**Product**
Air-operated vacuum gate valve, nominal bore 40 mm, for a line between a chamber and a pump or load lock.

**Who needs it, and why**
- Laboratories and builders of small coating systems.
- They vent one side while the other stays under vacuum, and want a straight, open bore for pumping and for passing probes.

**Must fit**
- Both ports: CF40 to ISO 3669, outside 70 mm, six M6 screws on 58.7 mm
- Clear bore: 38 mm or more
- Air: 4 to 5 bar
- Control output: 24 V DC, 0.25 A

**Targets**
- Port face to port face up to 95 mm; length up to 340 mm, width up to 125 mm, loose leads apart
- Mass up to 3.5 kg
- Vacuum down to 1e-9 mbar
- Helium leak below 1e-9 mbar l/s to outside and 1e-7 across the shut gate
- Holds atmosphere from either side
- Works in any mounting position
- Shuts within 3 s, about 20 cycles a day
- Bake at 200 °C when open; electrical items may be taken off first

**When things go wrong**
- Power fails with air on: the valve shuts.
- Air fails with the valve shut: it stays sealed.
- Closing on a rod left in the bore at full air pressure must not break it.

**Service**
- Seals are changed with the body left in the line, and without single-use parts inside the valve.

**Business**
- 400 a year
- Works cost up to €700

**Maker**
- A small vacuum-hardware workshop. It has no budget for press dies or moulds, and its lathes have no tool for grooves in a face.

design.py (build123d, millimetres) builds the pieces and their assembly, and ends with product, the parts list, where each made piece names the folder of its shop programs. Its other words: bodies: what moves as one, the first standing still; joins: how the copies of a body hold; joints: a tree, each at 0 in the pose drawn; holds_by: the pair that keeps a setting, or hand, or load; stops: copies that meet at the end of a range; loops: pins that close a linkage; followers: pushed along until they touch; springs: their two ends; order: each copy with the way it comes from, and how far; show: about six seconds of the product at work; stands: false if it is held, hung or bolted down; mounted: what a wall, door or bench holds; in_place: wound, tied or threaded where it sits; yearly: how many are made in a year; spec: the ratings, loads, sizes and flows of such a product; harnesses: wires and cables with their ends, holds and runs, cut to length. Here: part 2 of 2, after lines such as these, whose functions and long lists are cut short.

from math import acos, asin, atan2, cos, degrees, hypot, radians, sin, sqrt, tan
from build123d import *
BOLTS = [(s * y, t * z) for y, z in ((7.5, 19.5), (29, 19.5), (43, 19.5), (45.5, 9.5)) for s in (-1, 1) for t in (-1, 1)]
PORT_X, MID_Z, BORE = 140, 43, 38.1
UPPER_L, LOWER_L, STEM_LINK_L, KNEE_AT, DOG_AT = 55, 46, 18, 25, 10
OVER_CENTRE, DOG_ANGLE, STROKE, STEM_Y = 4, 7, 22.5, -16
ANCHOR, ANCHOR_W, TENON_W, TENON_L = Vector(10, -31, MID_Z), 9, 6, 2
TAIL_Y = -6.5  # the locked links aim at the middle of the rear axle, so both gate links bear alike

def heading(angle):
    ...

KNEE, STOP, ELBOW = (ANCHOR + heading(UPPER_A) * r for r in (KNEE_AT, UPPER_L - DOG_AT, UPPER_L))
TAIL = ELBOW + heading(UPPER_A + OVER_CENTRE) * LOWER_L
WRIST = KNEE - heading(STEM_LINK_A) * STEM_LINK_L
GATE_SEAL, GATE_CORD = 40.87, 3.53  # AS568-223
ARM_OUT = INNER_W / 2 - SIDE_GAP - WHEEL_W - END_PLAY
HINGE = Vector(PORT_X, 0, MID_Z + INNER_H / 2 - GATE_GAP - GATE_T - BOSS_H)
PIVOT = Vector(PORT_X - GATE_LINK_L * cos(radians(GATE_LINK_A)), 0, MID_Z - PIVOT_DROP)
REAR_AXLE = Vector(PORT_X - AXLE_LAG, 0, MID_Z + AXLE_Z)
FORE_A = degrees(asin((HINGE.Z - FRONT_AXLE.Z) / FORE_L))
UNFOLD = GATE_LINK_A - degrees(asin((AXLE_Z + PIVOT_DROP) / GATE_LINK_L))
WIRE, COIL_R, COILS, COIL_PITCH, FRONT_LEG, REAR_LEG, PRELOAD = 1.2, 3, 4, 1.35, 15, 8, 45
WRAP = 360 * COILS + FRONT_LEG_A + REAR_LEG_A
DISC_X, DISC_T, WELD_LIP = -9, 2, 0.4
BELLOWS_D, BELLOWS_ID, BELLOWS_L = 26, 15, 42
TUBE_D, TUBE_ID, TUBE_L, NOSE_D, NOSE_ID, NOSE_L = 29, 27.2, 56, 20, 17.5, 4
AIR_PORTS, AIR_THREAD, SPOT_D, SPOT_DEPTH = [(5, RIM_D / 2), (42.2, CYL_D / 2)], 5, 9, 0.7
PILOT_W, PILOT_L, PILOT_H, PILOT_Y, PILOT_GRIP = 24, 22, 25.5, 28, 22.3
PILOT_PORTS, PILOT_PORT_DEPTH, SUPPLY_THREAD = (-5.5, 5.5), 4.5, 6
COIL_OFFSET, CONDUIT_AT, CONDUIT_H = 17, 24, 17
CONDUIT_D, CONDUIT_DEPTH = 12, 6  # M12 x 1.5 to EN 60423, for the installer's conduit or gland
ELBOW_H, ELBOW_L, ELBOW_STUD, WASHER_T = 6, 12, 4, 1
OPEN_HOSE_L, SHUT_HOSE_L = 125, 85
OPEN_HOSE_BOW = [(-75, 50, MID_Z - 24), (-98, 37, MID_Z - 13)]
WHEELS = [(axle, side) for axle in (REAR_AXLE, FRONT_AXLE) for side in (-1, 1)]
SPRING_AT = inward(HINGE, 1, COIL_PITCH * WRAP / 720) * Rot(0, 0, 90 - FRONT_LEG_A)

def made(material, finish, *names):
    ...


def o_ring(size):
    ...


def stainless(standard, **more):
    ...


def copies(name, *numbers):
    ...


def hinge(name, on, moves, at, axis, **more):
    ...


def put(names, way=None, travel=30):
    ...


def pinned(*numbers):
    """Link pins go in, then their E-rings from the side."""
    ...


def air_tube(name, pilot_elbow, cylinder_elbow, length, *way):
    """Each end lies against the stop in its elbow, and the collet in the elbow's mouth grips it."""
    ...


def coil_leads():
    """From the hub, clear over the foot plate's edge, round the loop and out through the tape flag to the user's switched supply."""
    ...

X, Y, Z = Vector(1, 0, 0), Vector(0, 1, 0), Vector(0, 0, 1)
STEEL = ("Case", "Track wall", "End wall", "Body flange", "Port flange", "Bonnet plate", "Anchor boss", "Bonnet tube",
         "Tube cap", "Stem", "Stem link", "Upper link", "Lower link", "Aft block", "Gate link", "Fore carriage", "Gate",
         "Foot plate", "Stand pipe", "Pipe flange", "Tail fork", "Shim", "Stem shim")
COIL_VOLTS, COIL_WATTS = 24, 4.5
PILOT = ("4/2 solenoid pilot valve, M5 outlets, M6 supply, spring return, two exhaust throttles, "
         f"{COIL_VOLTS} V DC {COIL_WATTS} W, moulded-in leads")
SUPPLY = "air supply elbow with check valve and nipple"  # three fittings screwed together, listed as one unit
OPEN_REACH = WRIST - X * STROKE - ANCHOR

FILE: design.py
OPEN_A = degrees(atan2(OPEN_REACH.Y, OPEN_REACH.X)
                 - acos((OPEN_REACH.length**2 + KNEE_AT**2 - STEM_LINK_L**2) / (2 * OPEN_REACH.length * KNEE_AT)))
OPEN_ELBOW = ANCHOR + heading(OPEN_A) * UPPER_L
TRAVEL = TAIL.X - OPEN_ELBOW.X - sqrt(LOWER_L**2 - (OPEN_ELBOW.Y - TAIL_Y) ** 2)

product = {
    "name": "Pneumatic vacuum gate valve DN40 CF",
    "yearly": 400,
    "pieces": {
        **made("stainless steel 304", "stainless steel", *STEEL),
        **made("stainless steel 17-4PH", "stainless steel", "Hinge pin", "Link pin", "Axle pin"),  # under a dark DLC film
        **made("stainless steel 316L", "stainless steel", "Bellows"),
        **made("stainless spring steel 301", "stainless steel", "Return spring"),
        **made("phosphor bronze", "bronze", "Guide bush", "Wheel"),
        **made("aluminium 6061-T6", "black anodised", "Cylinder"),
        **made("aluminium 6061-T6", "aluminium", "Cylinder head", "Piston"),
        "Bonnet seal": {"bought": "FKM O-ring 64 x 2", "material": "rubber FKM", "finish": "black rubber"},
        "Gate seal": o_ring(f"{GATE_SEAL}x{GATE_CORD}"),
        "Head seal": o_ring("52x1.5"),
        "Rod seal": o_ring("11.5x2"),
        "Piston seal": o_ring("44.12x2.62"),
        "E-ring": stainless("DIN6799 3.2", flexible=True),
        "Bonnet screw": stainless("ISO4762 M4x20"),
        "Fork screw": stainless("ISO4762 M3x10"),
        "Lock washer": stainless("serrated safety washer 3.2 x 5.5 x 0.45"),
        "Pilot screw": stainless("ISO4762 M3x30"),
        "Cylinder screw": stainless("ISO4762 M2x8"),
        "Piston screw": stainless("ISO4762 M4x12"),
        "Piston washer": stainless("serrated safety washer 4.3 x 7 x 0.5"),
        "Pilot valve": {"bought": PILOT, "finish": "#3f6478 paint", "material": "aluminium", "grams": 35,
                        "threads": [{"male": False, "d": AIR_THREAD, "pitch": 0.8, "from": [y, PILOT_W / 2, PILOT_W / 2],
                                     "to": [y, PILOT_W / 2 - PILOT_PORT_DEPTH, PILOT_W / 2]} for y in PILOT_PORTS]},
        "Pilot coil": {"bought": PILOT, "finish": "black plastic", "grams": 30,
                       "threads": [{"male": False, "d": CONDUIT_D, "pitch": 1.5, "from": [CONDUIT_AT, -CONDUIT_H, COIL_OFFSET],
                                    "to": [CONDUIT_AT, CONDUIT_DEPTH - CONDUIT_H, COIL_OFFSET]}]},
        "Sealing washer": {"bought": "sealing ring DIN 7603 A 5 x 7.5 x 1", "material": "aluminium", "finish": "aluminium"},
        "Air elbow": {"bought": "push-in banjo elbow M5 for 4 mm tube", "finish": "nickel", "material": "brass", "grams": 5,
                      "threads": [{"male": True, "d": AIR_THREAD, "pitch": 0.8, "from": [0, 0, 0], "to": [0, 0, -ELBOW_STUD]}]},
        "Supply elbow": {"bought": SUPPLY, "finish": "nickel", "material": "brass", "grams": 12},
        "Check valve": {"bought": SUPPLY, "finish": "stainless steel", "material": "stainless steel 304", "grams": 5},
        "Nipple": {"bought": SUPPLY, "finish": "brass", "material": "brass", "grams": 4},
        "Lead tag": {"bought": "tape flag", "finish": "#5b8fe0 plastic", "material": "PVC", "grams": 0.1},
    },
    "bodies": {
        "frame": ["Case-1"],
        "stem": ["Stem-1", "Piston-1", "Piston seal-1", "Rod seal-2", "Stem shim-1", "Piston washer-1", "Piston screw-1",
                 "Link pin-6", "E-ring-6"],
        "stem link": ["Stem link-1"],
        "upper": copies("Upper link", 1, 2) + copies("Link pin", 1, 2, 3, 5) + copies("E-ring", 1, 2, 3, 5),
        "lower": ["Lower link-1"],
        "aft": ["Aft block-1", "Tail fork-1", "Shim-1", "Fork screw-1", "Fork screw-2", "Hinge pin-2"]
        + copies("Lock washer", 1, 2) + ["Link pin-4"] + copies("Axle pin", 1, 2) + copies("E-ring", 4, 9, 10),
        "gate links": copies("Gate link", 1, 2),
        "fore": ["Fore carriage-1", "Hinge pin-1", "Return spring-1"] + copies("Axle pin", 3, 4) + copies("E-ring", 7, 8),
        "gate": ["Gate-1", "Gate seal-1"],
        **{f"wheel {n}": [f"Wheel-{n}"] for n in (1, 2, 3, 4)},
    },
    "joins": [
        # TIG welds. Ports, body flange and tube nose: from the vacuum side. Anchor boss: 3 mm fillets on its two flat sides only.
        # Track wall, end wall and cap: from outside under an argon purge, right through, so that no crevice is left
        # The bellows has a micro-plasma edge weld to the cap, and a second to the moving stem's disc
        *[[wall, other, "weld"] for wall in ("Case-1", "Track wall-1") for other in ("End wall-1", "Body flange-1")],
        ["Case-1", "Track wall-1", "weld"], ["Port flange-1", "Case-1", "weld"], ["Port flange-2", "Track wall-1", "weld"],
        ["Bonnet tube-1", "Bonnet plate-1", "weld"], ["Anchor boss-1", "Bonnet plate-1", "weld"],
        ["Bellows-1", "Tube cap-1", "weld"], ["Tube cap-1", "Bonnet tube-1", "weld"],
        ["Stand pipe-1", "Foot plate-1", "weld"], ["Stand pipe-1", "Pipe flange-1", "weld"],
        ["Guide bush-1", "Tube cap-1", "press"],
        *[[f"Axle pin-{n}", "Aft block-1" if n < 3 else "Fore carriage-1", "press"] for n in (1, 2, 3, 4)],
        ["Supply elbow-1", "Case-1", "rests"], ["Check valve-1", "Case-1", "rests"],
    ],
    "joints": [
        # Air holds the stem open, and the links past centre hold it shut without air
        {"name": "stroke", "type": "slide", "on": "frame", "moves": "stem", "at": (-TUBE_L, STEM_Y, MID_Z), "axis": -X,
         "range": [0, STROKE], "holds_by": "load"},
        {"name": "travel", "type": "slide", "on": "frame", "moves": "aft", "at": TAIL, "axis": -X, "range": [-0.1, TRAVEL]},
        hinge("wrist", "stem", "stem link", WRIST, Z),
        hinge("swing", "frame", "upper", ANCHOR, Z),
        hinge("elbow", "upper", "lower", ELBOW, Z),
        hinge("unfold", "aft", "gate links", PIVOT, Y, range=[0, UNFOLD]),
        hinge("strut", "gate links", "fore", HINGE, Y, range=[-UNFOLD - FORE_A, 0]),
        hinge("level", "fore", "gate", HINGE, Y, range=[0, FORE_A]),
        *[hinge(f"wheel {n}", "aft" if axle is REAR_AXLE else "fore", f"wheel {n}", axle + Y * side * ARM_OUT, Y)
          for n, (axle, side) in enumerate(WHEELS, 1)],
    ],
    "loops": [
        {"between": ["stem link", "upper"], "at": KNEE, "axis": Z},
        {"between": ["lower", "aft"], "at": TAIL, "axis": Z},
    ],
    "followers": [
        *3 * [{"joint": "unfold", "between": ["Wheel-3", "End wall-1"], "toward": 1},
              {"joint": "strut", "between": ["Wheel-3", "Track wall-1"], "toward": 1}],
        # No spring tilts the gate: the carriage levels it when down and the seat when up
        {"joint": "level", "between": ["Gate-1", "Port flange-1"], "toward": 1},
    ],
    "stops": [
        {"joint": "stroke", "at": 0, "between": ["Piston-1", "Cylinder head-1"]},
        {"joint": "stroke", "at": STROKE, "between": ["Piston-1", "Cylinder-1"]},
    ],
    "springs": [
        # The bellows is a seal and no return spring; the air inside it pushes the stem toward shut with about 33 N
        {"copy": "Bellows-1", "from": ["frame", (DISC_X - BELLOWS_L, STEM_Y, MID_Z)], "to": ["stem", (DISC_X, STEM_Y, MID_Z)]},
        {"copy": "Return spring-1", "from": ["fore", (SPRING_AT * Pos(COIL_R, -FRONT_LEG)).position],
         "to": ["aft", (SPRING_AT * Rot(0, 0, WRAP) * Pos(COIL_R, REAR_LEG, COIL_PITCH * WRAP / 360)).position]},
    ],
    "harnesses": [
        # The coil has no polarity and, on safe low voltage, no earth; switch, 1 A fuse and suppressor are the user's
        coil_leads(),
        # Outlet 2, live with the coil off, feeds the room behind the piston, so that loss of power shuts the valve
        air_tube("Air to shut", 3, 2, SHUT_HOSE_L),
        # Outlet 4 feeds the rod side; its bow gives the slack to push it in, and to swing the pilot off the bonnet
        air_tube("Air to open", 4, 1, OPEN_HOSE_L, *OPEN_HOSE_BOW),
    ],
    "order": [
        put("Case-1"), put("Port flange-1", Z),
        {"group": "track", "steps": [put("Track wall-1"), put("Port flange-2", -Z)]},
        put("@track", -Z), put("Body flange-1", -X), put("End wall-1", X), put("Bonnet seal-1", -X),
        {"group": "stem", "steps": [put("Stem-1"), put("Bellows-1", -X, 70), put("Tube cap-1", -X), put("Guide bush-1", -X, 50)]},
        {"group": "carriage", "steps": [
            put("Gate-1"), put("Gate seal-1", Z),
            put("Fore carriage-1", -Z), put(copies("Gate link", 1, 2), -Z),
            put("Return spring-1", -Z), put("Hinge pin-1", Y, 60), put(copies("E-ring", 7, 8), -Z, 8),
            put("Aft block-1", -X), put("Hinge pin-2", Y, 60), put(copies("E-ring", 9, 10), -Z, 8),
            *[put(copies(name, n, n + 2), way) for n, way in ((1, -Y), (2, Y)) for name in ("Wheel", "Axle pin")],
            put("Shim-1", -X), put("Tail fork-1", -X), put(copies("Lock washer", 1, 2), -X), put(copies("Fork screw", 1, 2), -X),
            put("Lower link-1", -X), *pinned(4), put("Upper link-1", -Z), put("Upper link-2", Z), *pinned(1, 2),
            put("Stem link-1", Y), *pinned(3)]},
        {"group": "bonnet", "steps": [
            put("Bonnet plate-1"), put("Bonnet tube-1", -X), put("Anchor boss-1", X), put("@stem", -X, 90),
            put("@carriage", X), *pinned(5, 6)]},
        put("@bonnet", -X, 190),  # it goes in with the stem drawn back and the gate lowered
        {"group": "pipe", "steps": [put("Foot plate-1"), put("Stand pipe-1", -X), put("Pipe flange-1", -X)]},
        put("@pipe", -X, 70),
        *[{"put": copies("Bonnet screw", *range(first, len(BOLTS) + 1, 2)), "path": [-X * 22, way * 70]}
          for first, way in ((1, -Z), (2, Z))],
        {"group": "head", "steps": [put("Cylinder head-1"), put("Head seal-1", -X), put("Rod seal-1", -X)]},
        put("@head", -X),
        {"group": "piston", "steps": [put("Piston-1"), put("Piston seal-1", -X), put("Stem shim-1", X), put("Rod seal-2", X)]},
        put("@piston", -X), put("Piston washer-1", -X), put("Piston screw-1", -X), put("Cylinder-1", -X),
        *[{"put": copies("Cylinder screw", *numbers), "path": [X * 10, way * 50]}
          for numbers, way in (((1, 2, 3), Z), ((4, 5, 6), -Z))],
        put(["Pilot valve-1", "Pilot coil-1"], -X, 110), put(copies("Pilot screw", 1, 2), -X, 35),
        put(copies("Sealing washer", 1, 2), Y, 10), put(copies("Air elbow", 1, 2), Y, 10),
        put(copies("Sealing washer", 3, 4), -Z, 10), put(copies("Air elbow", 3, 4), -Z, 10),
        put(["Supply elbow-1", "Check valve-1", "Nipple-1"], Z), {"put": ["Lead tag-1"], "in_place": "wound"},
    ],
    "show": [{"move": {"stroke": STROKE}, "seconds": 2}, {"move": {"stroke": STROKE}, "seconds": 1},
             {"move": {"stroke": 0}, "seconds": 2}, {"move": {"stroke": 0}, "seconds": 1}],
    "stands": False,
    "mounted": copies("Port flange", 1, 2),
    "spec": {
        "mates": [["Port flange-1", "CF40 flange", (PORT_X, 0, 2 * MID_Z), Z], ["Port flange-2", "CF40 flange", (PORT_X, 0, 0), -Z]],
        # The walls only: linkage, carriage, gate and the two FKM seals lie in the vacuum too
        "vacuum": ["Case-1", "Track wall-1", "End wall-1", "Body flange-1", "Port flange-1", "Port flange-2",
                   "Bonnet plate-1", "Bonnet tube-1", "Tube cap-1", "Bellows-1", "Stem-1"],
        # For a bake the pilot is unscrewed and hangs on its tubes beside the cylinder; both, and the leads, stay outside the heater
        "bake_c": 200,  # the open body; 125 when shut
        "mbar": 1e-9, "volts": COIL_VOLTS, "watts": COIL_WATTS, "grams": 3000,
        "work": [{"drive": "stroke", "by": "fluid", "out": "travel", "travel": 59, "rated": 1080}],
        # 1.2 bar is the difference across the shut gate; it is opened at 30 mbar or less
        "flows": [{"of": "vacuum", "bar": 1.2, "in": (PORT_X, 0, 2 * MID_Z - 5), "out": (PORT_X, 0, 5),
                   "open": {"stroke": STROKE}, "shut": {"stroke": 0}, "bore": 38}],
        "loads": [{"in": "Cylinder-1", "bar": 5.5}, {"on": "Gate-1", "newtons": 700, "way": -Z}],
    },
}
